Hand-over after the visit to the outdoor-goods chain, before anything is drawn.

They want a foldable mini camera quadcopter to sell to hikers and families: out of a jacket pocket, opened by hand without tools, a few minutes of filming, and back in the pocket. Their buyers won't register an aircraft, so it must stay under the 250 g line in flying trim, with their add-on fitted.

What they asked for:
- Folded, blades and all, within 160 × 110 × 75 mm.
- 14 minutes of hovering on one charge, without the add-on. The battery comes out by hand and charges from a USB-C phone charger.
- Lift of at least 1.5 times the flying weight, for wind and quick climbs.
- A camera that the pilot can aim from level to straight down. Its picture mustn't shake with the rotors, and the lens needs protection in the pocket.
- It holds its place outdoors by satellite, and indoors without.
- Lights that show at dusk which way it points.
- A stop command must halt all the rotors even if the flight computer hangs.
- The battery's housing must be UL 94 V-0.
- Dry weather only. Landings on grass and gravel.

The add-on is their own obstacle sensor, sold separately. It sits on the roof, weighs 15 g, has a base of 31 × 25 mm and plugs in with four pins at 2 mm pitch. Without it the roof must look finished.

Volume is 50,000 a year. Factory cost, with the battery, should stay under 45 US dollars.

The maker is an ordinary consumer-electronics firm. It assembles and tests in house, and buys from stampers, moulders, die casters, circuit-board houses, machine shops, spring and wire makers, rubber pressers, sheet-metal shops and catalogue suppliers of motors, cells and radio modules.

**Design reasoning**

**What 250 g leaves**

The 15 g sensor leaves 235 g for the aircraft. My goal is 200 g, but a tally of the parts comes nearer 226 g, an estimate until one is weighed. I therefore size hover at 0.55 N a rotor: 2.2 N in all, or 224 g. Lift of 1.5 times 241 g is 3.55 N, or 0.89 N a rotor. I ask 1.07 N of each rotor at full speed, and put 1.2 N on each motor as the load on the structure.

**Arms on two levels**

Open, the rotors cover 284 × 322 mm, so fixed arms are out. If all four arms folded at one height, front and rear would lie side by side, and at 11 mm an arm the folded width would grow from 97 to about 119 mm, over the 110 allowed. So the front arms lie over the rear ones: undersides at 44 and 17 mm above the floor. The rear blade screws end at 40.2, which leaves 1 mm under the chin at 41.2.

Each arm is 78 mm from hinge to motor and swings 110°. Folded, the aircraft measures about 135 × 97 × 67 mm. The price is an order: the rear arms fold first and open last, because the front legs come down beside the rear hinges.

**Rotors that fill the gap**

Front and rear motors stand 149 mm apart, and the rotors are 134.5 across, so the discs clear by 14.7 mm. At 0.55 N a disc this size needs 2.2 W ideally; with drag I take 4 W. At 7,300 rpm that is 5.2 mN m, against 6 rated. Full lift at 10,200 rpm needs about 10 mN m of 11. Motors of 2,000 rpm/V reach these speeds directly, without gears.

The blades, in glass-filled nylon, swing freely on shoulder screws and are flung out by spin. A blade of about 1 g at 32 mm radius pulls with 36 N at full speed. The bell and base are turned aluminium, because each needs its bore and its magnet or stator seat true to one another; a die casting would need the same cuts.

**A pack that sets the body's width**

Two cells of 1,100 mAh in series give 7.4 V and 8.1 Wh. One cell of the same energy would double the full-power current from 10.5 to 21 A, beyond the 15 A blade plug. The pack is 70 × 32 × 20 mm, with 2.8 mm over the cells for swelling, and slides out of the tail when finger and thumb pinch its latch. Case, lid and tray are V-0 PC-ABS. The rear hinges stand beside the tray: at 25 mm from the middle, a barrel of 7.2 radius clears it by about 0.3.

The main board stands on the tray, with its plugs and the power switch on top and the control radio underneath, and the sensor's bay is let into the roof above. A snap-in hatch fills the bay until the sensor is bought.

**Hinges that press the arm onto its stop**

A friction hinge never presses the arm onto its stop, and a sliding lock adds a second action. I use a coil spring and a three-toothed acetal cam inside each arm's barrel. The notches are 120° apart and the arm travels 110°, so at each end the cam still stands on its 40° ramp and pushes the arm home. The spring is squeezed 2.7 mm at about 10.6 N/mm: 29 N. On a ramp at 4 mm radius that gives 0.1 N m onto the stop, before friction.

The same spring holds the barrel flat under the screw's 8 mm flange. It gives way at 29 × 4 / 74 = 1.6 N of lift, against 1.2.

**Moulded arms**

Carbon tubes would be stiffer, but each needs a hinge end, a motor seat and a lamp housing bonded on. The price decides for one moulding in 30% glass-filled nylon: an open channel, 11 × 10 mm with 1.2 mm walls, closed by a screwed cover. The front covers carry the legs. One cover fits both sides, and one lens tool serves red in front and green behind.

**A camera that tilts and floats**

A three-axis mount needs two more motors with their drives, which the price rules out. One 2 g servo does the tilt. In line with the camera it would make the mount at least 19.6 + 17 = 36.6 mm wide before any wall; lying behind it, with two equal gears, the mount is 34 mm over its caps. A foam ring drags on the camera's gear with about 2 mN m, so that it doesn't nod in the backlash; the servo is rated at 5.

The mount hangs on four silicone dampers of 0.4 N/mm. With about 10 g on them it swings at 64 Hz, and the rotors turn at 122 Hz in hover, so little more than a third of their shake should pass. The rotors run through 64 Hz as they start. A dark polycarbonate guard slides over the camera for the pocket and butts on the body, clear of camera and mount.

**Mouldings for 50,000**

All the housings are injection moulded, with walls of 1 to 1.4 mm and mostly 0.7° of draft. ABS does for shells and camera, polycarbonate for lenses, button and guard. The shells meet along a stepped seam that follows the two arm levels, so both come straight out of the tool.

**Wires through the hinges**

Three motor wires and two lamp wires run in each arm, held by a sleeve in a bulkhead. They pass round the spring and leave the barrel's top inside the body, then loop to the board. The barrel is slit, so they are laid in with their plugs on. The pack's 0.5 mm² wires carry 3.9 A in hover, and 10.5 A only in bursts.

Satellite receiver, control radio, video board, downward camera, bearings and plugs are catalogue parts.

**Building and mending it**

Motors go into the arms first, then wires, lamp and cover. Cam, spring and arm are stacked on each post of the lower shell and drawn down by one screw. Tray, camera mount and board follow; the belly cover closes the floor, and the roof goes on with four screws from beneath. Hatch, blades, feet, pack and guard come last. Blades come off with one screw each, and an arm once the roof is off.

**Check against the brief**

- Under 250 g with the sensor: to be tested; about 241 g by the tally.
- Folded size: met, about 135 × 97 × 67 mm against 160 × 110 × 75, or 138 long with the guard on. Stood down folded, it leans forward by about 6°, since all its feet are then at the rear.
- 14 minutes: to be tested. 85% of 8.14 Wh at 29 W gives 14.3 minutes, with hardly any margin, and the sensor will cost about a minute. A shortfall calls for larger cells or lighter mouldings.
- Battery out by hand, USB-C: met; it charges outside the aircraft, because the tray covers its socket.
- Lift: 4 × 1.07 = 4.3 N is 1.8 times 241 g; to be tested.
- Opening without tools: met, in the order given; before friction, 38 × tan 40° × 4 / 78 = 1.6 N at the motor frees an arm.
- Camera from level to straight down: met, 90°. Steady picture: to be tested. Lens protection: met by the guard, which is a loose piece.
- Holding place outdoors and indoors: to be tested.
- Lights: red in front and green behind; how well they show at dusk is to be tested.
- Stop: to be tested with the flight computer hung; the aircraft can't be released before it passes. The motor drivers run only while the flight computer holds a line high. A stop command that passed through the computer would be lost when that hangs, and would leave only the watchdog, which lets the line fall, and the power key, which shorts it through its own transistor but sits on the roof between the rotors. The control radio therefore has its own processor, which reads the stop command and shorts the line through a second transistor. The computer drives the line through 1 kΩ, so this transistor has to sink 3.3 V / 1 kΩ = 3.3 mA, of the 100 that it can carry, and wins even against an output stuck high. The rotors then run down unbraked.
- V-0 battery housing: not shown yet. The 1 mm walls thin to 0.55 and 0.4 mm in the weld's lap; a PC-ABS grade rated V-0 that thin must be found, or the lap thickened.
- Dry weather: met; motors and hinges are open. Landings: to be tested. The belly hangs 6 mm and the rear blades 34 mm above the ground, so legs and rear feet must grow for coarser gravel or taller grass; the folded height leaves nearly 8 mm.
- Sensor's plug: met, four pins at 2 mm. Its 31 × 25 mm base enters the 31.7 × 25.3 bay only if its corners are rounded by about 1.5 mm; the chain has still to confirm that, or the bay's own corners must be tightened from 2 mm to under 1 mm. Without it, the hatch finishes the roof.
- Cost: not costed; quotes for every piece at 50,000 a year must show it under 45 dollars before release. One-axis tilt, moulded arms, shared covers and lenses, and catalogue modules serve it.

design.py (build123d, millimetres) builds the pieces and their assembly, and ends with product, the parts list, where each made piece names the folder of its shop programs. Its other words: bodies: what moves as one, the first standing still; joins: how the copies of a body hold; joints: a tree, each at 0 in the pose drawn; after: joints that move first; holds_by: the pair that keeps a setting, or hand, or load; stops: copies that meet at the end of a range; couples: gears, screws, belts and cables; followers: pushed along until they touch; springs: their two ends; cables: drawn only; order: each copy with the way it comes from, and how far; show: about six seconds of the product at work; comes_out: pulls right out; beside: lies by the product; limbs: a latch, tab or flap that bends as part of its piece; yearly: how many are made in a year; spec: the ratings, loads, sizes and flows of such a product; drives: what moves each axis; tools: tool points with their payload; balances: it walks, flies, swims or balances. Part 1 of 3:

FILE: design.py
"""Folding camera quadcopter. x points to the nose, y to the aircraft's left, z up from the floor."""
import functools
import math

from build123d import *


# ---- Mouldings
WALL, TUB_WALL = 1.2, 1.4  # the lower shell carries the hinges
DRAFT = 0.7
PLAY = 0.2

# ---- Tapping screws: thread, length, pilot, clearance hole, head, head height
BODY_SCREW, SMALL_SCREW = (1.7, 5, 1.35, 1.9, 3.2, 1.4), (1.4, 4, 1.1, 1.6, 2.7, 1.15)
HINGE_SCREW = (2, 8, 1.6, 2.2, 4, 1.4)

# ---- Skeleton
HINGE_X, HINGE_Y = 38, 25
ARM_L, ARM_OPEN, ARM_FOLD = 78, 62, 110
FRONT_Z, REAR_Z = 44, 17  # undersides of the arms
CAMERA_X, CAMERA_Z, CAMERA_TILT = 64, 27.5, 90
ARMS = {"front left": (1, 1), "front right": (1, -1), "rear left": (-1, 1), "rear right": (-1, -1)}

# ---- Body. Outlines are the left half from nose to tail, as (x, y, corner radius).
ROOT_H = 7
FRONT_SEAM, REAR_SEAM = FRONT_Z + ROOT_H + 0.3, REAR_Z + ROOT_H + 0.3  # where the shells meet
SEAM_RAMP = (-14, 5)
SEAT_H = 2.8
CHIN_Z, BELLY_Z = FRONT_Z - SEAT_H, REAR_Z - SEAT_H
FLOOR_Z = BELLY_Z + TUB_WALL
TAIL_X, WAIST, TUB_X = -53, 20.4, 36
SEAM_LEAN = (FRONT_SEAM - REAR_SEAM) * math.tan(math.radians(DRAFT))
SHOULDER = [(76.4, 0, 60), (72.8, 18.5, 11), (61, 27.5, 30), (39, 33, 50), (20.5, 33, 4), (5.5, 15, 4)]
SPINE_PLAN = [(76.2, 0, 60), (73.1, 15.8, 0), (60, WAIST, 0), (TAIL_X, WAIST, 3.5)]
CHIN_PLAN = [(71.5, 0, 55), (68.5, 16.5, 10), (58.5, 25.2, 28), (39, 32.5, 48), (21, 32.5, 4), (6.5, 15, 4)]
HIP = [(-19.5, WAIST, 2), (-25.5, 33, 3.5), (-44.5, 32.6, 5), (-52, 27, 5), (TAIL_X - 0.4, 18, 3)]
TUB_PLAN = [(TUB_X, WAIST - 2 * SEAM_LEAN, 4), (SEAM_RAMP[1], WAIST - 2 * SEAM_LEAN, 0), (SEAM_RAMP[0], WAIST, 0), *HIP]
HIP_TOP = [(-20, 15, 0), (-27, 23.5, 3.5), (-43, 23, 5), (-48.5, 21, 3), (-50, 16, 1.5)]
HIP_EDGE_Z, HIP_TOP_Z = 30.5, 35
# x, half width and height of the roof's middle band
ROOF = [(-56, 14.6, 47.5), (-47, 15.2, 53.6), (-38, 15.7, 57.9), (-25, 16.2, 60.3), (-7, 16.6, 62.2), (10, 17, 62.4), (38, 17.2, 61.5), (56, 16.6, 60.5), (67, 15.6, 59), (73, 14.8, 56.8), (79, 13.8, 53)]
ROOF_CROWN, ROOF_BEVEL, ROOF_BLEND, EDGE_R = 0.6, 48, 2, 2
TAIL_SLOPE = [(-42.5, 58.5), (-49.5, 49), (TAIL_X - 0.3, 36)]  # (x, z)
WING = [(1, 0.3, 55), (21, 0.7, 55.8), (38, 0.8, 55.4), (54, 0.8, 54.3), (67, 0.6, 52.4), (79, 0.5, 47)]  # x, step at the crease, z at WING_Y
WING_Y, CREASE_IN = 33, 0.7
HATCH = (6, 37.4, 12.5, 2)  # from x, to x, half width, corner
HATCH_PROUD, BAY_Z = 0.5, 59.4
BUTTON_X, BUTTON_L, BUTTON_W = -1.5, 11, 7.4
FOOT_X, FOOT_Y, FOOT_D, FOOT_H = -36, 13, 5, 1
BELLY = (1, 35, 16.5, 3)  # from x, to x, half width, corner
BELLY_LOW = 6.5

# ---- Inside the body
SHELL_SCREW = (49, 22.3)
PACK_X0, PACK_L, PACK_W, PACK_H, PACK_WALL = -53.4, 70, 32, 20, 1
PACK_X1, PACK_Z = PACK_X0 + PACK_L, FLOOR_Z + PLAY
PACK_MID = PACK_Z + PACK_H / 2
CELL = (54, 29, 7.6)  # the room above the cells lets them swell
WELD_STEP, WELD_BEAD = 0.5, 0.3
LATCH_ROOT, LATCH_X, LATCH_TIP, LATCH_W, LATCH_TOOTH = -35, -49.5, -59, 11, 0.8
LATCH_LOW, LATCH_T, LATCH_BEND, LATCH_PLAY = PACK_Z - 3, (1.6, 1.2), 5.4, 0.3  # its underside; thick at root and tip
SILL_Z, GRIP_X, GRIP_Z = LATCH_LOW - PLAY, -58, PACK_Z + 2.5
TUNNEL_HALF, TUNNEL_Z = PACK_W / 2 + 0.3, PACK_Z + PACK_H + 0.3
TRAY_Z, TRAY_X0, TRAY_X1 = TUNNEL_Z + WALL, -50.2, 18
TRAY_SCREW = (23, 9.3)
BLADE_PLUG = (10, 4)  # width and height of the pack's connector
PACK_WIRE = 1.6  # 0.5 mm2, from the cells to the main board
KEY_X, KEY_H = PACK_X1 - 4.5, 1.6  # a key that stops an upturned pack short of the blades
BOARD_L, BOARD_W, BOARD_T, BOARD_Z = 60, 32, 1, TRAY_Z + 4
BOARD_TOP, BOARD_SCREW = BOARD_Z + BOARD_T, (27, 13)
ARM_PLUG, ARM_PLUG_H, ARM_PLUG_PITCH = (17, 12.6), 8, 2.5  # JST EH
LIGHT_PLUG, SIGNAL_PLUG_H = (27, 7.3), 6  # JST SH, as are the signal plugs
SIGNAL_PLUGS = {"satellite": (4, 12.8), "obstacle": (-5, 12.8), "servo": (4.2, -12.8), "video": (-4.2, -12.8)}
BOARD_R, BOARD_HOLE, LIGHT_R = 2, 2, 0.5
SUPPLY_PAD, ANTENNA_PAD, RADIO_X = (26.5, 2.4), (-28, 0), -17
SWITCH_H, SWITCH_STROKE, BUTTON_STOP, BUTTON_PLAY = 2.5, 0.25, 52, 0.4
BUTTON_LOW, BUTTON_PROUD, BUTTON_GAP = BUTTON_STOP - BUTTON_PLAY - WALL, 0.6, 0.15
SOCKET_X, SOCKET = (HATCH[0] + HATCH[1]) / 2, (3, 9)
HOOK_IN, HOOK_W, HOOK_T, HOOK_BARB, HOOK_GAP, HOOK_Z = 2.6, 4, 1.2, 0.6, 0.15, 50.6
NAIL_W, NAIL_GAP = 8, 0.9
GPS_X, GPS_Z, GPS_SCREW = 55, 53.6, 11.5
BELLY_SCREWS, BELLY_SEAT = [(6.3, 9.5), (28.7, 6.5)], BELLY_LOW + 1.5
WIFI_X, WIFI_Z, WIFI_SCREW, MODULE_T = 17.5, 11, 11, 0.8
BELLY_PASS, VIDEO_PLUG = (29, 0), (WIFI_X + 3.7, 3.2, 4.8, 1.8)  # JST SUR, lying: x, y, length, height

# ---- Camera mount
CAMERA_W, CAMERA_H, CAMERA_R = 19.6, 15, 5.2
CAMERA_BACK, CAMERA_SEAM, CAMERA_FRONT = -6, 3, 10
SENSOR, SENSOR_X, LENS_D = 8.5, 4.4, 7
CHEEK_Y, CAP_D, CAP_Y = 13.1, 16, 17
TRUNNION_D, STUB_D, KEY_D, KEY_FLATS = 4.6, 3, 4, 3
TRUNNION_PLAY, CRUSH, DRAG_RING = 0.2, 0.02, (11, 5.5, 4)  # outside, bore, free thickness
GEAR_M, GEAR_TEETH, GEAR_Y, GEAR_T, BACKLASH = 0.5, 27, 10.2, 2.6, 0.1
SERVO_X = CAMERA_X - GEAR_M * GEAR_TEETH
SERVO = (SERVO_X - 12, SERVO_X + 4, 8.3, -7, 10)  # from x, to x, height, from y, to y
PLATE_Z, PLATE_X = 38.4, (37, 67)
CHEEK_EAR, CHEEK_POST = (65, PLATE_Z + 0.5), 3.2
CHEEK_SCREWS = [(40.3, CAMERA_Z + 6.6), (40.3, CAMERA_Z - 6.6), CHEEK_EAR]
DAMPERS, DAMPER_NECK, DAMPER_CUP, DAMPER_WALL = [(x, y) for x in (45.5, 59.5) for y in (7, -7)], 2.6, 6.2, 0.55
DAMPER_TAIL = 8
CAMERA_PASS, PLUG_PASS = (52.5, -10.4), (6.4, 3.6)  # lets a JST SH plug of four pins through

# ---- Arms: x runs from the hinge to the motor, +y is the side that it folds to.
ARM_W, ARM_H, ARM_BEVEL = 11, 10, 1.5
STEP_X, STEP_SKEW = 17.5, 37
DROP_X, DROP_H = 62, 8
BARREL_R = 7.2
POD_R, POD_H = 11.25, 10
LUG_X, LUG_W, LUG_H = 95.5, 11.4, 5.6
LEG = [(0.5, 81.5, 94, 4.2), (-12, 83.5, 93.6, 4), (-20, 84.6, 92, 3.5), (FOOT_H - FRONT_Z, 86, 91.4, 2.7)]  # z, from x, to x, half width
COVER_SCREWS, LEG_SCREW, COVER_SEAT = (24, 58), (7.3, 60), 1.3  # the leg's two: radius and angle about the motor
LOOM_X, LOOM_Y, LOOM_Z, LOOM_GRIP = 9.8, 1.6, 3.3, 2.2  # the bulkhead behind the stops, and the notch that grips the wires' sleeve
LENS_X, LENS_L, LENS_W, LENS_WING = 39, 17, 5, 14
LIGHT_L, LIGHT_W, LIGHT_T, LIGHT_Z, LIGHT_PADS = 18.6, 7.8, 0.8, 3, (-2.7, -6.3)

# ---- Sprung hinges
JOURNAL_D, JOURNAL_H, JOURNAL_PLAY = 5.6, 8.9, 0.2
SLEEVE_ID, SLEEVE_OD, SLEEVE_RIBS = 7.9, 9.8, (190, 230, 315)
CAM_LOW, CAM_H, CAM_KEY_H, CAM_R, CAM_TURN = 0.15, 1.5, 3.4, (3.3, 4.8), 30  # CAM_R: the teeth's inner and outer radius
LOBES, DETENT, RAMP, TOOTH_TIP = (0, 120, 240), 0.85, 40, 8  # the teeth's places, their lift, their slope, half the angle of a tip
OVER_STOP = (LOBES[1] - ARM_FOLD) / 2  # each notch lies so far past its stop, so that the cam stays on the ramp
RIM_OD, RIM_ID, RIM_H = 12.15, 10.1, 1.2
SPRING_OD, SPRING_WIRE, SPRING_COILS, SPRING_FREE, SPRING_L = 7.7, 0.9, 2, 8.5, 5.8
WASHER_D, WASHER_T = 8, 0.8  # the hinge screw's own flange
WIRE_R, WIRE_FROM, WIRE_PITCH, WIRE_SLIT = 5.5, 105, 10, 152  # where the five wires leave the barrel's top, and the slit that they are laid in through

# ---- Motors and blades, in the arm's heights
BELL_D, BELL_TOP = 18.8, 18
POD_FLOOR = (4.4, 6)
BASE_D, BASE_TOP, TUBE_D, TUBE_TOP = 15.6, 8.4, 6.6, 13.6
MOUNT_R, MOUNT_ANGLES, LEAD_R, LEAD_D = 5.5, (0, 120, 240), 5.5, 2.5
LEAD_WINDOW = (4.4, 7.6)  # lets the motor's plug through the pod's floor, end on
STATOR_D, STATOR_Z, STATOR_H, COIL_H, TEETH, MAGNETS = 15, 10.3, 3, 1.3, 9, 12
RING_ID, RING_Z, RING_TOP, BELL_UNDER, HUB_D = 17.6, 9.2, 15.9, 15, 4.4
BEARING = (2, 5, 2.5, 6.2, 0.6)  # MF52ZZ: bore, outside, width, flange, its width
BEARING_SEAT, LEAD_BORE = BEARING[1] - 0.01, 2.1
SHIM_T, CLIP_T, GROOVE_D, SHAFT_END, PRESS = 0.2, 0.4, 1.5, 3.8, 0.02
HUB_Z, CLIP_TOP = TUBE_TOP + BEARING[4] + SHIM_T, POD_FLOOR[1] - BEARING[4] - SHIM_T
VENT_R, VENT_W, VENT_HALF = 5.6, 4, 36
SHOULDER_D, BLADE_THREAD, BLADE_THREAD_L = 2.4, 1.6, 2.4
PIVOT_R, BOSS_D, BOSS_H = 4.75, 5.8, 3.7
BLADE_AHEAD, BLADE_SWING = 118, (-182, 3)  # thrown forward when the motor brakes; from there to where the blades meet
SCREW_LINES = {"front left": 37, "front right": -47, "rear left": -62, "rear right": 112}
# from the pivot, leading edge, trailing edge, height of the chord's middle, pitch angle, thickness
BLADE = [(1, 2.2, -2.2, 1.7, 6, 1.9), (5, 5, -4.3, 2.2, 14, 1.5), (10, 6.8, -6.2, 2.5, 18, 1.3), (20, 7.8, -8, 2.5, 18, 1.15), (34, 7.2, -8.2, 2.5, 14, 1.05), (48, 5.4, -6.3, 2.5, 11, 1), (58, 3.6, -3.9, 2.5, 9, 0.95), (62.5, 2.6, -2.5, 2.5, 8, 0.9)]
BLADE_EDGE, BLADE_CAMBER = 0.7, 0.035  # edges blunt enough to fill

# ---- Camera guard: x points to its closed end, the origin lies on the floor in its mouth.
GUARD_L, GUARD_W, GUARD_H, GUARD_R = 36.5, 38.6, 28, 8
GUARD_CREASE, GUARD_SLOPE = 26, 14  # the facet at the closed end
PRONG_Y, PRONG_L, PRONG_T, PRONG_H, PRONG_BARB, PRONG_CATCH = 13.2, 6.4, 1.1, 2.6, 0.4, 4.6
GUARD_MOUTH, GUARD_LOW = 42, BELLY_Z - WALL - PLAY - PRONG_H  # its x and its base's z on the aircraft, when fitted
GUARD_TAB, GUARD_TAB_Y = (12, 17), GUARD_W / 2 - 2 * WALL  # from x, to x, and its inner edge
GUARD_AT, GUARD_TURN = (36.7, -180.2), -52.5


# ---------------------------------------------------------------- Shapes that many pieces share
def tan(degrees):
    return math.tan(math.radians(degrees))


def polar(r, degrees):
    return r * math.cos(math.radians(degrees)), r * math.sin(math.radians(degrees))


def rect(x0, x1, y0, y1, r=0):
    return [(x1, y0, r), (x1, y1, r), (x0, y1, r), (x0, y0, r)]


def pad(x, y, length, width, r=0):
    return rect(x - length / 2, x + length / 2, y - width / 2, y + width / 2, r)


def both(half):
    """A whole outline from its left half."""
    return [*half, *((x, -y, r) for x, y, r in reversed(half) if y)]


def flipped(corners, sx=1, sy=1):
    return [(sx * x, sy * y, r) for x, y, r in corners][::sx * sy]


def outline(corners, z=0, inset=0):
    """The wire through anticlockwise corners (x, y, radius), moved in by inset."""
    points, bends = [Vector(x, y, z) for x, y, _ in corners], []
    for k, p in enumerate(points):
        a, b = (p - points[k - 1]).normalized(), (points[(k + 1) % len(points)] - p).normalized()
        turn = math.atan2(a.cross(b).Z, a.dot(b))
        inward = Vector(-a.Y - b.Y, a.X + b.X).normalized()
        p += inward * (inset / math.cos(turn / 2))
        r = corners[k][2] and max(corners[k][2] - math.copysign(1, turn) * inset, 0.2)
        run = r * math.tan(abs(turn) / 2)
        bends.append((p - a * run, p + inward * math.copysign(r / math.cos(turn / 2) - r, turn), p + b * run) if r else (p,))
    edges = []
    for k, bend in enumerate(bends):
        edges += [Edge.make_three_point_arc(*bend)] if len(bend) > 1 else []
        edges.append(Edge.make_line(bend[-1], bends[(k + 1) % len(bends)][0]))
    return Wire(edges)


def tiers(*levels, edge=0):
    """A ruled solid through levels (corners, z, inset); edge rounds the rim of the last."""
    solid = Solid.make_loft([outline(*level) for level in levels], ruled=True)
    if edge:
        rim = [e for e in solid.edges() if all(abs(v.Z - levels[-1][1]) < 1e-4 for v in e.vertices())]
        solid = solid.fillet(edge, rim)
    return solid


def prism(corners, z0, z1, draft=DRAFT, inset=0, edge=0):
    """An outline drawn from z0 to z1, narrowing by its draft."""
    return tiers((corners, z0, inset), (corners, z1, inset + abs(z1 - z0) * tan(draft)), edge=edge)


def block(x0, x1, y0, y1, z0, z1):
    return Solid.make_box(abs(x1 - x0), abs(y1 - y0), abs(z1 - z0), Plane((min(x0, x1), min(y0, y1), min(z0, z1))))


def post(x, y, z0, z1, d, draft=DRAFT):
    """A round boss or core pin, d across at z0, narrowing toward z1."""
    plane = Plane((x, y, z0), x_dir=(0.6, 0.8, 0), z_dir=(0, 0, math.copysign(1, z1 - z0)))
    height = abs(z1 - z0)
    return Solid.make_cone(d / 2, d / 2 - height * tan(draft), height, plane) if draft else Solid.make_cylinder(d / 2, height, plane)


def side_block(points, y0, y1):
    """A side view (x, z) drawn straight across from y0 to y1."""
    return Solid.extrude(Face(Wire.make_polygon([(x, y0, z) for x, z in points])), (0, y1 - y0, 0))


def turned(profile):
    """A half section (r, z) revolved about z."""
    return Solid.revolve(Face(Wire.make_polygon([(r, 0, z) for r, z in profile])), 360, Axis.Z)


def cut(*tools):
    add(list(tools), mode=Mode.SUBTRACT)


# ---------------------------------------------------------------- The skin
def roof(x):
    """Half width, height and slope of the roof's middle band."""
    line = Edge.make_spline([Vector(*row) for row in ROOF], parameters=[row[0] for row in ROOF]).geom_adaptor()
    return line.Value(x).Y(), line.Value(x).Z(), line.DN(x, 1).Z()


@functools.cache
def spine(wall=0):
    """All below the crowned middle band of the roof and its bevels."""
    sections = []
    for x in range(-56, 80, 9):
        half, z, slope = roof(x)
        half, z = half - wall * tan(ROOF_BEVEL / 2), z - wall * math.hypot(1, slope)
        edge, foot = z - ROOF_CROWN, z - ROOF_CROWN - (26 - half) * tan(ROOF_BEVEL)
        out, down = polar(ROOF_BLEND, ROOF_BEVEL)
        top, low = (half - ROOF_BLEND, z - ROOF_CROWN * (1 - ROOF_BLEND / half) ** 2), (half + out, edge - down)
        sides = Wire.make_polygon([(x, -low[0], low[1]), (x, -26, foot), (x, -26, 20), (x, 26, 20), (x, 26, foot), (x, *low)], close=False)
        blends = [Edge.make_bezier(*((x, s * y, h) for y, h in (top, (half, edge), low))) for s in (1, -1)]
        sections.append(Wire([Edge.make_three_point_arc((x, *top), (x, 0, z), (x, -top[0], top[1])), *blends, *sides.edges()]))
    return Solid.make_loft(sections)


def rounded_rim(top, sides, radius, from_x):
    """What top and sides share, with the rim between them rounded."""
    solid, flank = (top & sides).solid(), sides.shells()[0]
    rim = [e for e in solid.edges() if min(v.Z for v in e.vertices()) > 52 and e.center().X > from_x and abs((e % 0.5).Z) < 0.8 and flank.distance_to(e @ 0.5) < 1e-3]
    return solid.fillet(radius, rim) if radius > 1 else solid


def wings(wall=0):
    """The shoulders, which stand proud of the middle band along two creases."""
    sections = []
    for x, step, low in WING:
        half, z, slope = roof(x)
        crease, drop = z - ROOF_CROWN + step - (step + 0.3) * wall / WALL, wall * math.hypot(1.06, slope)
        sag = (crease - low) / (WING_Y ** 2 - half ** 2)
        top = crease + sag * half ** 2 - drop
        rim = top - sag * 36 ** 2
        sides = Wire.make_polygon([(x, -36, rim), (x, -36, 40), (x, 36, 40), (x, 36, rim)], close=False)
        sections.append(Wire([Edge.make_bezier((x, 36, rim), (x, 0, 2 * top - rim), (x, -36, rim)), *sides.edges()]))
    dome = rounded_rim(Solid.make_loft(sections), prism(both(SHOULDER), FRONT_SEAM - 2, 68, inset=wall + SEAM_LEAN - 2 * tan(DRAFT)), EDGE_R - wall, 0)
    bands = []
    for z, ease in ((45, -0.4), (70, 0.4)):
        left = [Vector(x, roof(x)[0] - CREASE_IN + ease - wall * 0.3, z) for x in range(-2, 80, 9)]
        right = [Vector(p.X, -p.Y, z) for p in reversed(left)]
        bands.append(Wire([Edge.make_spline(left), Edge.make_line(left[-1], right[0]), Edge.make_spline(right), Edge.make_line(right[-1], left[0])]))
    return (dome - Solid.make_loft(bands, ruled=True)).solids()


@functools.cache
def upper_skin(wall=0):
    """The upper shell's outside, or with a wall the room inside it."""
    low, lean = REAR_SEAM - 2, 2 * tan(DRAFT)
    slope = [Vector(x + wall * 1.05, -40, z) for x, z in TAIL_SLOPE]
    behind = Wire.make_polygon([slope[2], slope[2] - Vector(9, 0, 9), slope[0] + Vector(-20, 0, 4), slope[0]], close=False)
    hip = both([(HIP[0][0] + 2.6, 15, 0), *HIP[1:]])
    with BuildPart() as skin:
        add(rounded_rim(spine(wall), prism(both(SPINE_PLAN), low, 66, inset=wall - lean), EDGE_R - wall, 73.3))
        cut(Solid.extrude(Face(Wire([Edge.make_three_point_arc(*slope), *behind.edges()])), (0, 80, 0)))
        add(wings(wall))
        add(tiers((hip, low, wall - lean), (hip, HIP_EDGE_Z - wall * 0.6, wall + 0.1), (both(HIP_TOP), HIP_TOP_Z - wall, wall * 0.3)))
    return skin.part.solid()


@functools.cache
def lower_skin(wall=0):
    """The lower shell's outside, or with a wall the room inside it."""
    top, chin = FRONT_SEAM + 2, both(SHOULDER)
    with BuildPart() as skin:
        add(prism(both(TUB_PLAN), top, BELLY_Z + wall, inset=wall - (top - REAR_SEAM) * tan(DRAFT), edge=0 if wall else 1))
        add(tiers((chin, top, wall + SEAM_LEAN - 0.03), (chin, FRONT_SEAM - 2.5, wall + SEAM_LEAN + 0.04), (both(CHIN_PLAN), CHIN_Z + wall, wall * 0.8)))
    return skin.part.solid()


def above_seam():
    (x0, x1) = SEAM_RAMP
    return side_block([(-90, REAR_SEAM), (x0, REAR_SEAM), (x1, FRONT_SEAM), (110, FRONT_SEAM), (110, 100), (-90, 100)], -70, 70)


@functools.cache
def arm_skin(front, wall=0):
    """An arm's outside, or with a wall the room inside it, which is open below."""
    low, half, ease = -bool(wall), ARM_W / 2 - wall, wall * 0.42
    top, knee = ARM_H - wall, ARM_H - ARM_BEVEL - ease
    lean = knee * tan(DRAFT)
    beam = Face(Wire.make_polygon([(0, y, z) for y, z in ((half, low), (half - lean, knee), (half - lean - top + knee, top), (lean - half + top - knee, top), (lean - half, knee), (-half, low))]))
    step = side_block([(-30, ROOT_H - wall), (ease - 1.5, ROOT_H - wall), (ease + 0.5, ARM_H + 1 - wall), (ease + 0.5, 14), (-30, 14)], -20, 20)
    with BuildPart() as skin:
        add(Solid.extrude(beam, (ARM_L - POD_R + 3 if not wall else ARM_L - 6, 0, 0)))
        cut(Location((STEP_X, 0, 0), (0, 0, -STEP_SKEW)) * step,
            side_block([(DROP_X - ease - 1, ARM_H + 1 - wall), (DROP_X - ease + 2, DROP_H - wall), (ARM_L, DROP_H - wall), (ARM_L, 14), (DROP_X - ease - 1, 14)], -20, 20))
        add(post(0, 0, low, ROOT_H - wall, 2 * (BARREL_R - wall * 0.85)))
        if wall:
            cut(post(ARM_L, 0, POD_FLOOR[0], 14, 2 * POD_R, 0))
        add(post(ARM_L, 0, low, POD_H if not wall else POD_FLOOR[0], 2 * (POD_R - wall)))
        if front:
            add(prism(rect(ARM_L, LUG_X, -LUG_W / 2, LUG_W / 2, 2.5), low, LUG_H if not wall else POD_FLOOR[0], inset=wall, edge=0 if wall else 1))
    return skin.part.solid()


def leg(wall=0):
    """A front leg, or with a wall the core that hollows it."""
    heights = [LEG[0][0] + 2 * wall, *(row[0] for row in LEG[1:-1]), LEG[-1][0] + 2.5 * wall]
    return tiers(*((rect(x0, x1, -half, half, 1.8), z, wall) for z, (_, x0, x1, half) in zip(heights, LEG)))


def blade_line(row, lift, more=0):
    """Points across a blade from its trailing to its leading edge; lift 1 is the back, -1 the face, 0 the middle."""
    x, lead, trail, z, pitch, thick = row
    chord, points = lead - trail, []
    for k in range(7):
        s = (k / 3 - 1) * (1 + 2 * more / chord)
        swell = 1 - s * s
        points.append(Vector(x, (lead + trail + s * chord) / 2, z + s * chord / 2 * tan(pitch) + BLADE_CAMBER * chord * (swell - 0.5) + lift * (BLADE_EDGE + (thick - BLADE_EDGE) * swell) / 2))
    return points


def blade_skin():
    sections = []
    for row in BLADE:
        back, face = blade_line(row, 1), blade_line(row, -1)[::-1]
        sections.append(Wire([Edge.make_spline(back, parameters=list(range(7))), Edge.make_line(back[-1], face[0]), Edge.make_spline(face, parameters=list(range(7))), Edge.make_line(face[-1], back[0])]))
    return Solid.make_loft(sections)


def guard_skin(wall=0):
    plan = both([(x, GUARD_W / 2 + (GUARD_TAB[1] - x) * tan(0.6), r) for x, r in ((GUARD_L, GUARD_R), (-12, 0))])
    top, crease = GUARD_H - wall, GUARD_CREASE - wall * tan(GUARD_SLOPE / 2)
    side = side_block([(-20, -5), (crease + 20, -5), (crease + 20, top - 20 * tan(GUARD_SLOPE)), (crease, top), (-20, top)], -30, 30)
    side = side.fillet(6 - wall, [e for e in side.edges().filter_by(Axis.Y) if abs(e.center().X - crease) < 0.01])
    walls = prism(plan, -1, GUARD_H + 1, draft=1.2, inset=wall)
    cup, flank = (walls & side).solid(), walls.shells()[0]
    return cup.fillet(3 - wall, [e for e in cup.edges() if min(v.Z for v in e.vertices()) > 20 and e.center().X > -10 and flank.distance_to(e @ 0.5) < 1e-3])


# ---------------------------------------------------------------- Body
def pairs(*points):
    return [(x, side * y) for x, y in points for side in (1, -1)]


def at_hinges(shape):
    """A feature drawn about the front left hinge, at all four."""
    out = []
    for sx, sy in ARMS.values():
        copy = shape if sx > 0 else shape.mirror(Plane.YZ)
        out.append(Pos(sx * HINGE_X, sy * HINGE_Y, FRONT_Z if sx > 0 else REAR_Z) * (copy if sy > 0 else copy.mirror(Plane.XZ)))
    return out


def beside_arm(angle, along, aside):
    return (*(a + b for a, b in zip(polar(along, angle), polar(aside, angle + 90))), 0)


def arm_slots():
    """The room that the arms sweep in the lower shell; its two ends are their stops."""
    shut, half = ARM_OPEN + ARM_FOLD, ARM_W / 2 + 0.02
    fan = [beside_arm(ARM_OPEN, 0, -half), beside_arm(ARM_OPEN, 34, -half), beside_arm(shut, 34, -30), beside_arm(shut, 34, half), beside_arm(shut, 0, half)]
    return at_hinges(prism(fan, -PLAY, 14, draft=-DRAFT).fuse(post(0, 0, -PLAY, 14, 2 * BARREL_R + 0.5, -DRAFT)))


def arm_notches():
    """Room in the upper shell for the full height of the folded arms."""
    shut, half = ARM_OPEN + ARM_FOLD, ARM_W / 2 + 0.3
    return at_hinges(prism([beside_arm(shut, 10, half), (-9.5, 16, 0), (-31, 16, 0), beside_arm(shut, 31, half)], ROOT_H - 1, ARM_H + 0.3, draft=3))


def tail_mouth(z0, z1):
    return prism(rect(-70, -47, -TUNNEL_HALF, TUNNEL_HALF), z0, z1, draft=-DRAFT)


def latch_channel():
    """The way of the pack's latch through the floor, over the sill."""
    return prism(rect(-70, LATCH_ROOT + 2.6, -LATCH_W / 2 - 0.4, LATCH_W / 2 + 0.4, 0.8), SILL_Z, FLOOR_Z + 1, draft=-DRAFT)


def sector(half):
    return [(*polar(r, a), 0) for r, a in ((1, -half), (8, -half), (8, half), (1, half))]


def ramp_angle(z):
    """Half the angle that a cam's tooth fills at the height z."""
    return TOOTH_TIP + math.degrees((z + PLAY + DETENT) / tan(RAMP) / (sum(CAM_R) / 2))


def lobes(levels, inner, outer):
    """Three sectors of a ring, through levels (half angle, z)."""
    ring = post(0, 0, -5, 9, 2 * outer, 0) - post(0, 0, -6, 10, 2 * inner, 0)
    lobe = (tiers(*((sector(half), z, 0) for half, z in levels)) & ring).solid()
    return [Rot(0, 0, a) * lobe for a in LOBES]


def journal():
    """A hinge's post, and the rim round it that takes the barrel's side load; both have a lead-in."""
    top, root = JOURNAL_D / 2, JOURNAL_D / 2 + (JOURNAL_H - 0.4) * tan(0.6)
    return [turned([(0, -1), (root + 0.25, -1), (root + 0.25, -PLAY), (root, 0.25 - PLAY), (top, JOURNAL_H - 0.4), (top - 0.3, JOURNAL_H), (0, JOURNAL_H)]),
            turned([(RIM_ID / 2, -1), (RIM_OD / 2, -1), (RIM_OD / 2, RIM_H - 0.4), (RIM_OD / 2 - 0.3, RIM_H), (RIM_ID / 2, RIM_H)])]


def journal_wells():
    return at_hinges(post(0, 0, JOURNAL_H - HINGE_SCREW[1] - 0.6, -SEAT_H - 1, HINGE_SCREW[3], -DRAFT))


def guard_hooks():
    """Under the chin: a ledge for each tab inside the guard, closed at the back, and a pad over the guard's rim."""
    (x0, x1), y, rim = (GUARD_MOUTH + x for x in GUARD_TAB), GUARD_TAB_Y + WALL - PLAY, GUARD_LOW + GUARD_H
    hook = prism(rect(x0 - 1.4, x1, y - 2.5, y + 0.08), CHIN_Z + 0.5, rim - 2 * WALL - 0.1).fuse(
        tiers((rect(x0 - 1.3, x1 + 1.5, y - 0.5, y + 1.55), CHIN_Z + 0.5, 0), (rect(x0 - 1.2, x1 - 0.5, y - 0.4, y + 1.5), rim + PLAY, 0)))
    return [hook, hook.mirror(Plane.XZ)]


def guard_hook_windows():
    (x0, x1), y = (GUARD_MOUTH + x for x in GUARD_TAB), GUARD_TAB_Y - PLAY
    return [prism(flipped(rect(x0 - 0.1, x1 + 1.6, y, y + WALL + 0.1), sy=side), GUARD_LOW + GUARD_H - WALL - 0.1, CHIN_Z + TUB_WALL + 0.1, -DRAFT) for side in (1, -1)]


def seam_z(x):
    return FRONT_SEAM if x > 0 else REAR_SEAM


SHELL_SCREWS = pairs(SHELL_SCREW, (-SHELL_SCREW[0], SHELL_SCREW[1]))


def screw_wells():
    return [post(x, y, seam_z(x) - 1.4, seam_z(x) - 12, BODY_SCREW[4] + 0.3, -DRAFT) for x, y in SHELL_SCREWS]


def belly_pilots():
    return [post(x, y, BELLY_SEAT, BELLY_SEAT + BODY_SCREW[1] + 0.8, BODY_SCREW[2], 0) for x, y in pairs(*BELLY_SCREWS)]


def rear_feet(wall=0):
    return [post(x, y, FOOT_H + wall, FLOOR_Z + (1 if wall else -0.5), FOOT_D + 0.5 - 1.8 * wall, -5) for x, y in pairs((FOOT_X, FOOT_Y))]


def gusset(x, y, top):
    """Braces what stands on the floor at (x, y) against the pack being slammed home."""
    return tiers((rect(x, x + 6.5, y - 0.85, y + 0.85), FLOOR_Z - 0.5, 0), (rect(x + 0.2, x + 1.5, y - 0.68, y + 0.68), top, 0))


def make_lower_shell():
    """Carries the four hinges, the pack and the camera."""
    _, length, pilot, clear, _, _ = BODY_SCREW
    ribs = [prism(pad(74, y, 6, 1.5), CHIN_Z, FRONT_SEAM + 3) for y in (9, -9)] + [prism(pad(-17, y, 1.5, 2.6), BELLY_Z, REAR_SEAM + 3) for y in (19.05, -19.05)]
    notches = lobes([(ramp_angle(z) + OVER_STOP, z) for z in (-PLAY - DETENT - 0.35, 0.1 - PLAY)], CAM_R[0] - 0.1, CAM_R[1] + 0.15)
    with BuildPart() as room:
        add(lower_skin(TUB_WALL))
        cut(*ribs, *(post(x, y, seam_z(x) - 10, seam_z(x) + 3, 6.4) for x, y in SHELL_SCREWS), *at_hinges(post(0, 0, -SEAT_H, -PLAY, 2 * BARREL_R - 0.2, 0)))
    with BuildPart() as shell:
        add(lower_skin())
        cut(room.part)
        cut(above_seam())
        cut(*arm_slots(), tail_mouth(FLOOR_Z, 30))
        # the sill that the pack's latch catches on hangs under the latch's channel
        add(prism(rect(TAIL_X + 0.4, LATCH_X - LATCH_PLAY, -LATCH_W / 2 - 1.9, LATCH_W / 2 + 1.9, 0.5), BELLY_Z + 1.1, SILL_Z - 1.8, 0.6))
        add(guard_hooks())
        cut(latch_channel(), *guard_hook_windows())
        # tabs that locate the upper shell
        add([prism(pad(71.85, y, 1.4, 1.2), FRONT_SEAM, FRONT_SEAM + 1.5, 0) for y in (9, -9)] + [prism(pad(-17, y, 1.2, 1.2), REAR_SEAM, REAR_SEAM + 2, 0) for y in (18.52, -18.52)])
        # hinge journals, and the notches of the detents
        add([solid for feature in journal() for solid in at_hinges(feature)])
        cut(*(solid for notch in notches for solid in at_hinges(Rot(0, 0, ARM_OPEN + CAM_TURN - OVER_STOP) * notch)))
        cut(*at_hinges(post(0, 0, JOURNAL_H, -1, HINGE_SCREW[2] + 0.08, 0.55)), *journal_wells())
        # rear feet, pack rails, pedestal of the pack's plug, bosses of the tray and the belly cover
        add(rear_feet())
        cut(*rear_feet(TUB_WALL))
        add([prism(rect(TAIL_X + 1.5, PACK_X1, y - 0.6, y + 0.6, 0.5), FLOOR_Z - 0.5, PACK_Z, 0) for y in (7.5, -7.5)])
        add(prism(pad(TRAY_X1 + 0.7, 0, 1.6, BLADE_PLUG[0] - 0.4), FLOOR_Z - 0.5, PACK_MID - BLADE_PLUG[1] / 2, 0.6))
        add([post(x, y, FLOOR_Z - 0.5, TUNNEL_Z, 4) for x, y in pairs(TRAY_SCREW)])
        add([gusset(x, y, TUNNEL_Z - 4) for x, y in pairs(TRAY_SCREW)] + [gusset(x, y, PACK_MID - 3.6) for x, y in pairs((TRAY_X1 + 0.7, 3.6))])
        add([post(x, y, BELLY_Z + 0.5, BELLY_SEAT + WALL, 3.8) for x, y in pairs(*BELLY_SCREWS)])
        cut(*(post(x, y, TUNNEL_Z, TRAY_Z - length - 0.7, pilot, 0) for x, y in pairs(TRAY_SCREW)), *belly_pilots(), *screw_wells())
        cut(*(post(x, y, seam_z(x) + 1, seam_z(x) - 2, clear, 0) for x, y in SHELL_SCREWS))
        # ways that let the leads through with their plugs on, and damper holes
        cut(prism(pad(*BELLY_PASS, 5, 7, 1.5), BELLY_Z - 1, FLOOR_Z + 1, 0), prism(pad(*CAMERA_PASS, *PLUG_PASS, 1), CHIN_Z - 1, CHIN_Z + 2, 0, inset=-0.4))
        cut(*(post(x, y, CHIN_Z - 1, CHIN_Z + 2, DAMPER_NECK, 0) for x, y in DAMPERS))
    return shell.part


def bay(inset=0, floor=BAY_Z):
    x0, x1, half, r = HATCH
    return prism(rect(x0, x1, -half, half, r), floor, 68, draft=-DRAFT, inset=inset - 0.15)


def hooks():
    """For each hook of the hatch: the x of its outer face, and the way that its barb points."""
    return [(HATCH[0] + HOOK_IN, -1), (HATCH[1] - HOOK_IN, 1)]


def button_outline(z0, z1, inset=0, edge=0):
    """The button's outline, which has its size in the roof's face."""
    return prism(pad(BUTTON_X, 0, BUTTON_L, BUTTON_W, 2), z0, z1, inset=inset - (roof(BUTTON_X)[1] - z0) * tan(DRAFT), edge=edge)


def button_window():
    return button_outline(BUTTON_STOP - 1, 64, -BUTTON_GAP)


def make_upper_shell():
    """The roof, with the module bay."""
    _, length, pilot, _, _, _ = BODY_SCREW
    with BuildPart() as room:
        add(upper_skin(WALL))
        cut(*(post(x, y, seam_z(x) + 12, seam_z(x) - 3, 4.1 if x > 0 else 5.8) for x, y in SHELL_SCREWS))
        cut(bay(-WALL, BAY_Z - WALL), prism(pad(BUTTON_X, 0, BUTTON_L + 2.8, BUTTON_W + 2.8, 3), BUTTON_STOP, 66, draft=-DRAFT))  # the bay, and the button's guide
        cut(*(post(GPS_X, y, 63, GPS_Z, 3.5) for y in (GPS_SCREW, -GPS_SCREW)))
        cut(*(prism(rect(-56, -48, y - 0.5, y + 0.5), TRAY_Z, 56, draft=-0.6) for y in (9, -9)))  # hold the tray's tail down
        # tubes that back the hinge screws' flanges when a hand or a landing bends an arm
        cut(*at_hinges(post(0, 0, JOURNAL_H + WASHER_T + 0.1, 22, WASHER_D - 0.2, -0.6) - post(0, 0, ROOT_H, 23, HINGE_SCREW[4] + 1.6, 0.6)))
    with BuildPart() as shell:
        add(upper_skin())
        cut(room.part)
        add(above_seam(), mode=Mode.INTERSECT)
        add([prism(pad(x + way * (HOOK_GAP + 0.6), 0, 1.2, HOOK_W + 1), HOOK_Z, BAY_Z - 0.5, draft=-0.6) for x, way in hooks()])  # the hatch's catches
        cut(*arm_notches(), tail_mouth(TUNNEL_Z, 20))
        cut(bay(), button_window())
        cut(prism(pad(SOCKET_X, 0, *SOCKET), BAY_Z - 2, BAY_Z + 1, 0, inset=-0.05))
        cut(*(prism(pad(x - way * 1.1, 0, 2.2, HOOK_W + 0.6), BAY_Z - 2, BAY_Z + 1, 0) for x, way in hooks()))
        cut(*(post(x, y, seam_z(x), seam_z(x) + length + (-0.7 if x > 0 else 2.4), pilot, 0) for x, y in SHELL_SCREWS))
        cut(*(post(GPS_X, y, GPS_Z, GPS_Z + SMALL_SCREW[1] + 1.1, SMALL_SCREW[2], 0) for y in (GPS_SCREW, -GPS_SCREW)))
    return shell.part


def hatch_skin(wall=0):
    x0, x1, half, r = HATCH
    return (prism(rect(x0, x1, -half, half, r), BAY_Z - bool(wall), 68, inset=wall * 0.85) & spine(wall - HATCH_PROUD)).solid()


def nail_room():
    """The hollow under the hatch's rear edge."""
    return prism(rect(HATCH[0] - 1, HATCH[0] + HOOK_IN, -NAIL_W / 2, NAIL_W / 2), BAY_Z, roof(HATCH[0])[1] + HATCH_PROUD - 1.3)


def make_hatch():
    """Covers the socket of the optional obstacle module. The ramps of its two hooks draw it onto the bay's floor, and a nail lifts it at the rear."""
    with BuildPart() as hatch:
        add(hatch_skin())
        cut(hatch_skin(WALL))
        for x, way in hooks():
            top, crest, tip, ramp = roof(x)[1] - 0.2, HOOK_GAP + HOOK_BARB, HOOK_Z - 2.4, HOOK_Z + HOOK_GAP + 0.06
            profile = [(HOOK_IN - 0.5, top), (HOOK_IN - 0.5, BAY_Z), (0, BAY_Z), (0, ramp), (crest, ramp - crest), (crest, ramp - crest - 0.4), (-0.05, tip), (-HOOK_T, tip), (-HOOK_T - 0.12, top)]
            add(side_block([(x + way * a, z) for a, z in profile], -HOOK_W / 2, HOOK_W / 2))
        cut(nail_room(), prism(pad(HATCH[0] - 1, 0, 2 + 2 * NAIL_GAP, NAIL_W - 0.4, 0.8), BAY_Z, 66, 0))
    return hatch.part


def button_cap(wall=0):
    return button_outline(BUTTON_LOW - wall, roof(BUTTON_X)[1] + BUTTON_PROUD - wall, wall, 0 if wall else 0.5)


def make_button():
    """The roof light, lit by the lamp below it. Its deep skirt runs in the roof's guide and keeps the stem on the power switch; its ears keep it in."""
    top = roof(BUTTON_X)[1]
    with BuildPart() as button:
        add([button_cap(), prism(pad(BUTTON_X, 0, 6, BUTTON_W + 2.8, 0.6), BUTTON_LOW, BUTTON_LOW + WALL, 0)])
        cut(button_cap(WALL))
        add([post(BUTTON_X, 0, top, BOARD_TOP + SWITCH_H, 2.9, 0.6), prism(pad(BUTTON_X, 0, 1.3, BUTTON_W - 1), top, BUTTON_LOW, 0.6)])
    return button.part


def tunnel():
    """The room of the pack under the tray."""
    return prism(rect(-90, 70, -TUNNEL_HALF, TUNNEL_HALF), TUNNEL_Z, FLOOR_Z - 1, draft=-0.6)


def plug_notch():
    return prism(pad(TRAY_X1, 0, 6, BLADE_PLUG[0] + 0.1), PACK_MID + BLADE_PLUG[1] / 2, FLOOR_Z - 2, draft=-0.6)


BOARD_SCREWS = pairs(BOARD_SCREW, (-BOARD_SCREW[0], BOARD_SCREW[1]))


def make_tray():
    """The pack's tunnel, which carries the main board"""
    with BuildPart() as tray:
        add(prism(rect(TRAY_X0, TRAY_X1 + 1.5, -TUNNEL_HALF - 1, TUNNEL_HALF + 1), TRAY_Z, FLOOR_Z, draft=-0.6))
        add([prism(rect(TRAY_X1 - 2, BOARD_SCREW[0] + 3, *sorted((s * 6.5, s * 16)), 1.5), TUNNEL_Z, TRAY_Z, 0) for s in (1, -1)])
        cut(tunnel())
        add(prism(pad(TRAY_X1 + 0.65, 0, 1.5, 2 * TUNNEL_HALF + 1.2), TUNNEL_Z, PACK_MID - 4, 0.6))
        add(prism(rect(KEY_X, TRAY_X1 + 0.5, -0.7, 0.7), TUNNEL_Z + 0.5, PACK_Z + PACK_H - KEY_H, 0.6))
        cut(plug_notch())
        add([post(x, y, TRAY_Z - 0.5, BOARD_Z, 3.8) for x, y in BOARD_SCREWS])
        add(post(BUTTON_X, 0, TRAY_Z - 0.5, BOARD_Z, 2.4))  # backs the board under the power switch
        cut(*(post(x, y, BOARD_Z, BOARD_TOP - BODY_SCREW[1] - 0.5, BODY_SCREW[2], 0) for x, y in BOARD_SCREWS))
        with BuildSketch(Plane.XY.offset(TRAY_Z)):
            with Locations(*pairs(TRAY_SCREW)):
                Circle(BODY_SCREW[3] / 2)
            with Locations(*((x, y) for x in (-39, -16, -4, 8) for y in (-6, -2, 2, 6) if (x, abs(y)) != (-4, 2))):
                SlotOverall(8, 2)
        extrude(amount=-WALL, mode=Mode.SUBTRACT)
    return tray.part


def belly_skin(wall=0):
    x0, x1, half, r = BELLY
    return prism(rect(x0, x1, -half, half, r), BELLY_Z + wall, BELLY_LOW + wall, draft=1.5, inset=wall, edge=2 - wall)


def belly_wells():
    return [post(x, y, BELLY_SEAT, BELLY_LOW - 2, BODY_SCREW[4] + 0.3, -2) for x, y in pairs(*BELLY_SCREWS)]


def guard_seat():
    """On the belly cover's front: a shelf over the guard's prongs, and under it the head that they clasp and that the guard's base butts on"""
    front, head, catch, top = GUARD_MOUTH + 0.15, PRONG_Y - PRONG_T / 2 - 0.05, GUARD_MOUTH - PRONG_CATCH, BELLY_Z - WALL
    plan = both([(front, head, 1), (catch, head, 0), (catch - 0.6, head - 0.6, 0), (BELLY[1] - 0.8, head - 0.6, 0)])
    hollow = prism(rect(BELLY[1] + 0.1, front - WALL, 1.8 - head, head - 1.8, 0.6), top, GUARD_LOW - 2, -DRAFT)
    return [prism(rect(BELLY[1] - 1.1, front, -PRONG_Y - 1.2, PRONG_Y + 1.2, 1), BELLY_Z, top, 0), prism(plan, top, GUARD_LOW - 0.4) - hollow]


def make_belly_cover():
    """Holds the video board and the downward camera."""
    with BuildPart() as cover:
        add([belly_skin(), *guard_seat()])
        cut(belly_skin(WALL))
        add([post(x, y, BELLY_LOW + 0.5, BELLY_SEAT + WALL, 5.7, 0) for x, y in pairs(*BELLY_SCREWS)])
        add([post(WIFI_X, y, BELLY_LOW + 0.5, WIFI_Z, 3.3) for y in (WIFI_SCREW, -WIFI_SCREW)])
        add([prism(pad(WIFI_X - 0.5, y, 14, 1, 0.4), BELLY_LOW + 0.5, BELLY_LOW - 0.6, 2) for y in (-12.6, -9.6, -6.2, 6.2, 9.6, 12.6)])
        cut(*belly_wells())
        cut(*(post(WIFI_X, y, WIFI_Z, WIFI_Z + MODULE_T - SMALL_SCREW[1] - 0.5, SMALL_SCREW[2], 0) for y in (WIFI_SCREW, -WIFI_SCREW)))
        with BuildSketch(Plane.XY.offset(BELLY_LOW)):
            with Locations(*pairs(*BELLY_SCREWS)):
                Circle(BODY_SCREW[3] / 2)
            with Locations((WIFI_X, 0)):
                Circle(2.7)
            with Locations(*((8, y) for y in (-3.6, -1.2, 1.2, 3.6)), (27.5, 1.2), (27.5, -1.2)):
                SlotOverall(7, 1.2)
        extrude(amount=3, mode=Mode.SUBTRACT)
    return cover.part


def make_main_board():
    with BuildPart() as board:
        with BuildSketch():
            RectangleRounded(BOARD_L, BOARD_W, BOARD_R)
            with Locations(*BOARD_SCREWS):
                Circle(BOARD_HOLE / 2, mode=Mode.SUBTRACT)
        extrude(amount=BOARD_T)
    return board.part


def make_guard():
    """Slides over the camera from the front until it butts on the belly cover and in the chin's hooks; its prongs clasp the belly cover's head. It touches neither camera nor mount."""
    x0, x1 = GUARD_TAB
    with BuildPart() as guard:
        add(guard_skin())
        cut(guard_skin(WALL), side_block([(-20, -5), (-0.3, -5), (0.3, 35), (-20, 35)], -30, 30), block(-20, 50, -30, 30, -5, 0))
        for side in (1, -1):
            y, half = side * PRONG_Y, PRONG_T / 2
            prong = [(-PRONG_L, -half + 0.2, 0), (-PRONG_CATCH - 0.55, -half - PRONG_BARB, 0), (-PRONG_CATCH, -half, 0), (2, -half, 0), (2, half, 0), (-PRONG_L, half, 0)]
            add(Pos(0, y) * prism(flipped(prong, sy=side), GUARD_H, GUARD_H - PRONG_H, 0.6))
            add(prism(rect(-1.5, GUARD_CREASE - 1.5, y - half + 0.05, y + half - 0.05), GUARD_H - 0.5, GUARD_H + 0.5, 3))
            add(side_block([(x0, 0), (x1, 0), (x1, WALL), (x0 + 1.2, WALL), (x0, WALL - 0.5)], side * GUARD_TAB_Y, side * (GUARD_W / 2 - 0.5)))
    return guard.part


# ---------------------------------------------------------------- Battery pack
PACK_PLAN = rect(PACK_X0, PACK_X1, -PACK_W / 2, PACK_W / 2, 1.6)


def pack_skin(way, wall=0):
    """The lid (way 1) or the case (-1) of the pack, or with a wall the room in it."""
    return prism(PACK_PLAN, PACK_MID - way * wall, PACK_MID + way * (PACK_H / 2 - wall), inset=wall, edge=0 if wall else 1)


CELL_X = PACK_X0 + PACK_WALL + 0.3 + CELL[0] / 2
CELL_Z = PACK_Z + PACK_WALL
PROTECTION_X, PROTECTION_Z = PACK_X1 - 7, PACK_MID - BLADE_PLUG[1] / 2 - MODULE_T


def pack_ports():
    """Openings at the seam for the blade socket and the USB-C socket."""
    w, h = BLADE_PLUG
    return [block(PACK_X1 - 3, PACK_X1 + 2, -w / 2 - 0.15, w / 2 + 0.15, PACK_MID - h / 2 - 0.1, PACK_MID + h / 2 + 0.1),
            block(PROTECTION_X - 4.65, PROTECTION_X + 4.65, PACK_W / 2 - 3, PACK_W / 2 + 2, PACK_MID - h / 2 - 0.1, PACK_MID + 1.4)]


def weld_rebate():
    return prism(PACK_PLAN, PACK_MID + 0.1, PACK_MID - WELD_STEP - 0.1, 1, inset=PACK_WALL / 2 + 0.05)

def make_pack_case():
    """A closed tub: the latch hangs outside, under the floor, which is its stop."""
    floor, tooth = PACK_Z + PACK_WALL, SILL_Z - LATCH_TOOTH
    with BuildPart() as case:
        add(pack_skin(-1))
        cut(pack_skin(-1, PACK_WALL), weld_rebate(), *pack_ports())
        add(prism(pad(CELL_X + CELL[0] / 2 + 0.85, 0, 1.2, PACK_W - 1), floor - 0.5, PROTECTION_Z, 0.6))
        add([prism(pad(PROTECTION_X - 6.6, y, 1.7, 3), floor - 0.5, PROTECTION_Z + 1.4, 0.6) for y in (7, -7)])  # back the board when the pack is plugged in
        add([post(PROTECTION_X, y, floor - 0.5, PROTECTION_Z, 2.2) for y in (11, -11)] + [post(PROTECTION_X + 3, 0, floor - 0.5, PROTECTION_Z, 2.2)])
        # finger and thumb pinch the latch's tab toward the grip, which lifts its tooth off the sill, and draw the pack out by the tab's lip
        add(side_block([(LATCH_ROOT + 1.9, PACK_Z + 0.5), (PACK_X0 + 1.2, PACK_Z + 0.5), (PACK_X0 + 1.2, PACK_Z), (LATCH_ROOT - 0.3, PACK_Z - PLAY), (LATCH_ROOT, PACK_Z - 0.5),
                        (LATCH_ROOT, LATCH_LOW + LATCH_T[0] + 0.3), (LATCH_ROOT - 0.3, LATCH_LOW + LATCH_T[0]), (LATCH_TIP, LATCH_LOW + LATCH_T[1]), (LATCH_TIP, LATCH_LOW),
                        (LATCH_X, LATCH_LOW), (LATCH_X, tooth), (LATCH_X + 0.8, tooth), (LATCH_X + 4, LATCH_LOW), (LATCH_ROOT + 1.8, LATCH_LOW)], -LATCH_W / 2, LATCH_W / 2))
        add(prism(rect(LATCH_TIP, LATCH_TIP + 1.5, -LATCH_W / 2, LATCH_W / 2), LATCH_LOW, LATCH_LOW - 2.5, 2))
        add(forward(prism(pad(0, GRIP_Z + 0.8, LATCH_W - 0.4, 1.6, 0.4), PACK_X0 + 0.6, GRIP_X, 1)))
    return case.part


def keyway(wall=0):
    return prism(rect(KEY_X - 0.6, PACK_X1 + 3, -1.5, 1.5), PACK_Z + PACK_H - KEY_H - 0.4 - wall, PACK_Z + PACK_H + 1, draft=-DRAFT, inset=-wall)


def make_pack_lid():
    top = PACK_Z + PACK_H - PACK_WALL
    with BuildPart() as lid:
        add(pack_skin(1))
        # the step that enters the case's rim, and the bead that melts in ultrasonic welding
        add(prism(PACK_PLAN, PACK_MID, PACK_MID - WELD_STEP, 1, inset=PACK_WALL / 2 + 0.1))
        add(tiers((PACK_PLAN, PACK_MID, 0.1), (PACK_PLAN, PACK_MID - WELD_BEAD, 0.25)) - tiers((PACK_PLAN, PACK_MID, 0.45), (PACK_PLAN, PACK_MID - WELD_BEAD, 0.3)))
        cut(pack_skin(1, PACK_WALL) - keyway(PACK_WALL), keyway(), *pack_ports())
        add(post(PROTECTION_X, -11, top + 0.5, PROTECTION_Z + MODULE_T, 2.2))
        add(post(PROTECTION_X, 11, top + 0.5, PROTECTION_Z + MODULE_T + 3.2, 2.2))
        # ribs whose ends lead the lid into the case
        for x, y, turn in ((PACK_X1, 9, 0), (PACK_X1, -9, 0), (PROTECTION_X - 6, PACK_W / 2, 90), (PROTECTION_X - 6, -PACK_W / 2, -90)):
            rib = prism(rect(-2.4, -0.5, -0.65, 0.65), top + 0.5, PACK_MID, 0.6).fuse(prism(rect(-2.25, -PACK_WALL - 0.1, -0.53, 0.53), PACK_MID, PACK_MID - 1.2, 0))
            add(Location((x, y, 0), (0, 0, turn)) * rib)
    return lid.part


# ---------------------------------------------------------------- Arms
def motor_recess():
    return post(ARM_L, 0, POD_FLOOR[1], POD_H + 3, BELL_D + 1, -DRAFT)


def cover_screws_at(front):
    radius, angle = LEG_SCREW
    return [(x, 0) for x in COVER_SCREWS] + [(ARM_L + x, y) for x, y in pairs(polar(radius, angle))] * front


def wire_slit():
    return Rot(0, 0, WIRE_SLIT) * prism(rect(WIRE_R - 0.3, BARREL_R + 0.6, -0.68, 0.68), -1, ROOT_H + 0.2, 0.6)


def lens_notch():
    return prism(pad(LENS_X, 0, LENS_WING + 0.4, ARM_W + 2), -1, LIGHT_Z - LIGHT_T + 0.1, 1)


def spring_room(wall=0):
    return post(0, 0, CAM_H + SPRING_L + wall, -1, SLEEVE_ID + wall, -0.6)


def make_arm(front, hand):
    """hand 1 folds anticlockwise seen from above."""
    ceiling, bore, seat = ROOT_H - WALL, (JOURNAL_D + JOURNAL_PLAY) / 2, CAM_H + SPRING_L
    with BuildPart() as arm:
        add(arm_skin(front))
        cut(arm_skin(front, WALL), motor_recess(), lens_notch())
        # the sleeve round the spring, tied to the barrel by ribs, with keyways for the cam and a chamfered bore for the journal
        add([post(0, 0, ceiling + 0.5, z, SLEEVE_OD, 0.6) for z in (0.1, JOURNAL_H)])
        add([Rot(0, 0, a) * prism(rect(SLEEVE_ID / 2 + 0.4, BARREL_R - 0.6, -0.6, 0.6), ceiling + 0.5, RIM_H + 0.4, 0.6) for a in SLEEVE_RIBS])
        keyways = lobes([(ramp_angle(CAM_LOW) + play, z) for play, z in ((1.6, -1), (0.8, CAM_KEY_H + DETENT + 0.3))], 3, SLEEVE_OD / 2 + 0.1)
        cut(spring_room(), *(Rot(0, 0, CAM_TURN) * keyway for keyway in keyways))
        cut(turned([(0, seat - 0.1), (bore + 0.35, seat - 0.1), (bore, seat + 0.25), (bore, JOURNAL_H + 1), (0, JOURNAL_H + 1)]))
        # the wires' way out is open to the side, so that they are laid in with their plugs on
        with BuildSketch(Plane.XY.offset(ceiling)):
            SlotArc(Edge.make_circle(WIRE_R, start_angle=WIRE_FROM - 12, end_angle=WIRE_SLIT), 1.1)
        extrude(amount=WALL, mode=Mode.SUBTRACT)
        cut(wire_slit())
        # the bulkhead, notched for the sleeve that anchors the wires
        add(prism(pad(LOOM_X, 0, 1.4, ARM_W - WALL), ceiling + 0.5, WALL, 0.6) - forward(prism(pad(LOOM_Y, LOOM_Z - 3, LOOM_GRIP, 6 + LOOM_GRIP, LOOM_GRIP / 2 - 0.01), LOOM_X - 1, LOOM_X + 1, 0)))
        # bosses for the cover, and pins that hold the light board down
        add([post(x, 0, ARM_H - 0.6, COVER_SEAT + WALL, 3.3) for x in COVER_SCREWS] + [post(LENS_X + x, 0, ARM_H - 0.6, LIGHT_Z, 1.8) for x in (0.5, 7)])
        if front:
            add([post(x, y, POD_FLOOR[0] + 0.5, COVER_SEAT + WALL, 3.3) for x, y in cover_screws_at(front)[2:]])
        cut(*(post(x, y, 0, COVER_SEAT + SMALL_SCREW[1] + 0.7, SMALL_SCREW[2], 0) for x, y in cover_screws_at(front)))
        # motor mount: three M1.6 on an 11 circle, a pilot for the bearing's flange, and the leads' window
        with BuildSketch(Plane((ARM_L, 0, POD_FLOOR[0]))):
            Circle(BEARING[3] / 2 + 0.1)
            with Locations(*(polar(MOUNT_R, a) for a in MOUNT_ANGLES)):
                Circle(0.9)
            with Locations((LEAD_D / 2 - LEAD_R - LEAD_WINDOW[0] / 2, 0)):
                RectangleRounded(*LEAD_WINDOW, 1)
        extrude(amount=POD_FLOOR[1] - POD_FLOOR[0], mode=Mode.SUBTRACT)
        if hand < 0:
            mirror(about=Plane.XZ, mode=Mode.REPLACE)
    return arm.part


def cover_wells(front):
    return [post(x, y, COVER_SEAT, -1, SMALL_SCREW[4] + 0.3, -2) for x, y in cover_screws_at(front)]


def make_arm_cover(front):
    """Closes the arm from below, and in front carries the leg."""
    inset = WALL + 0.15
    with BuildPart() as cover:
        with BuildSketch():
            with Locations(((BARREL_R + 0.3 + ARM_L) / 2, 0)):
                Rectangle(ARM_L - BARREL_R - 0.3, ARM_W - 2 * inset)
            with Locations((ARM_L, 0)):
                Circle(POD_R - inset)
            if front:
                with Locations(((ARM_L + LUG_X) / 2, 0)):
                    RectangleRounded(LUG_X - ARM_L - 2 * inset, LUG_W - 2 * inset, 1.2)
            with Locations((LENS_X, 0)):
                RectangleRounded(LENS_L + 0.2, LENS_W + 0.2, 1.6, mode=Mode.SUBTRACT)
        extrude(amount=WALL)
        add([post(x, y, 0.5, COVER_SEAT + WALL, 5, 0) for x, y in cover_screws_at(front)])
        if front:
            # the leg's walls go on above the plate and bear on the motor's floor, before and behind the leg's screws
            _, x0, x1, half = LEG[0]
            collar = lambda wall, x, y: both([(x1 + 0.05 - wall, half + 0.05 - wall, 1.8 - wall), (x0 + 1.5, half + 0.05 - wall, 0), (x, y, 0)])
            add([leg(), prism(collar(0, ARM_L - 4.8, 2.6), WALL - 0.2, POD_FLOOR[0], 0.6) - prism(collar(WALL, ARM_L - 8, 0.85), WALL, POD_FLOOR[1], -0.6)])
            cut(leg(WALL))
        else:
            add([post(ARM_L + x, y, 0.5, POD_FLOOR[0], 2.2) for x, y in pairs(polar(7.8, 58))])  # pillars that bear on the motor's floor
        cut(*cover_wells(front), *(post(x, y, 0, 4, SMALL_SCREW[3], 0) for x, y in cover_screws_at(front)))
    return cover.part


def lens_skin(wall=0):
    return prism(pad(LENS_X, 0, LENS_L, LENS_W, 1.5), WALL + 2 * wall, wall - 1.2, draft=1, inset=wall, edge=0 if wall else 0.6)
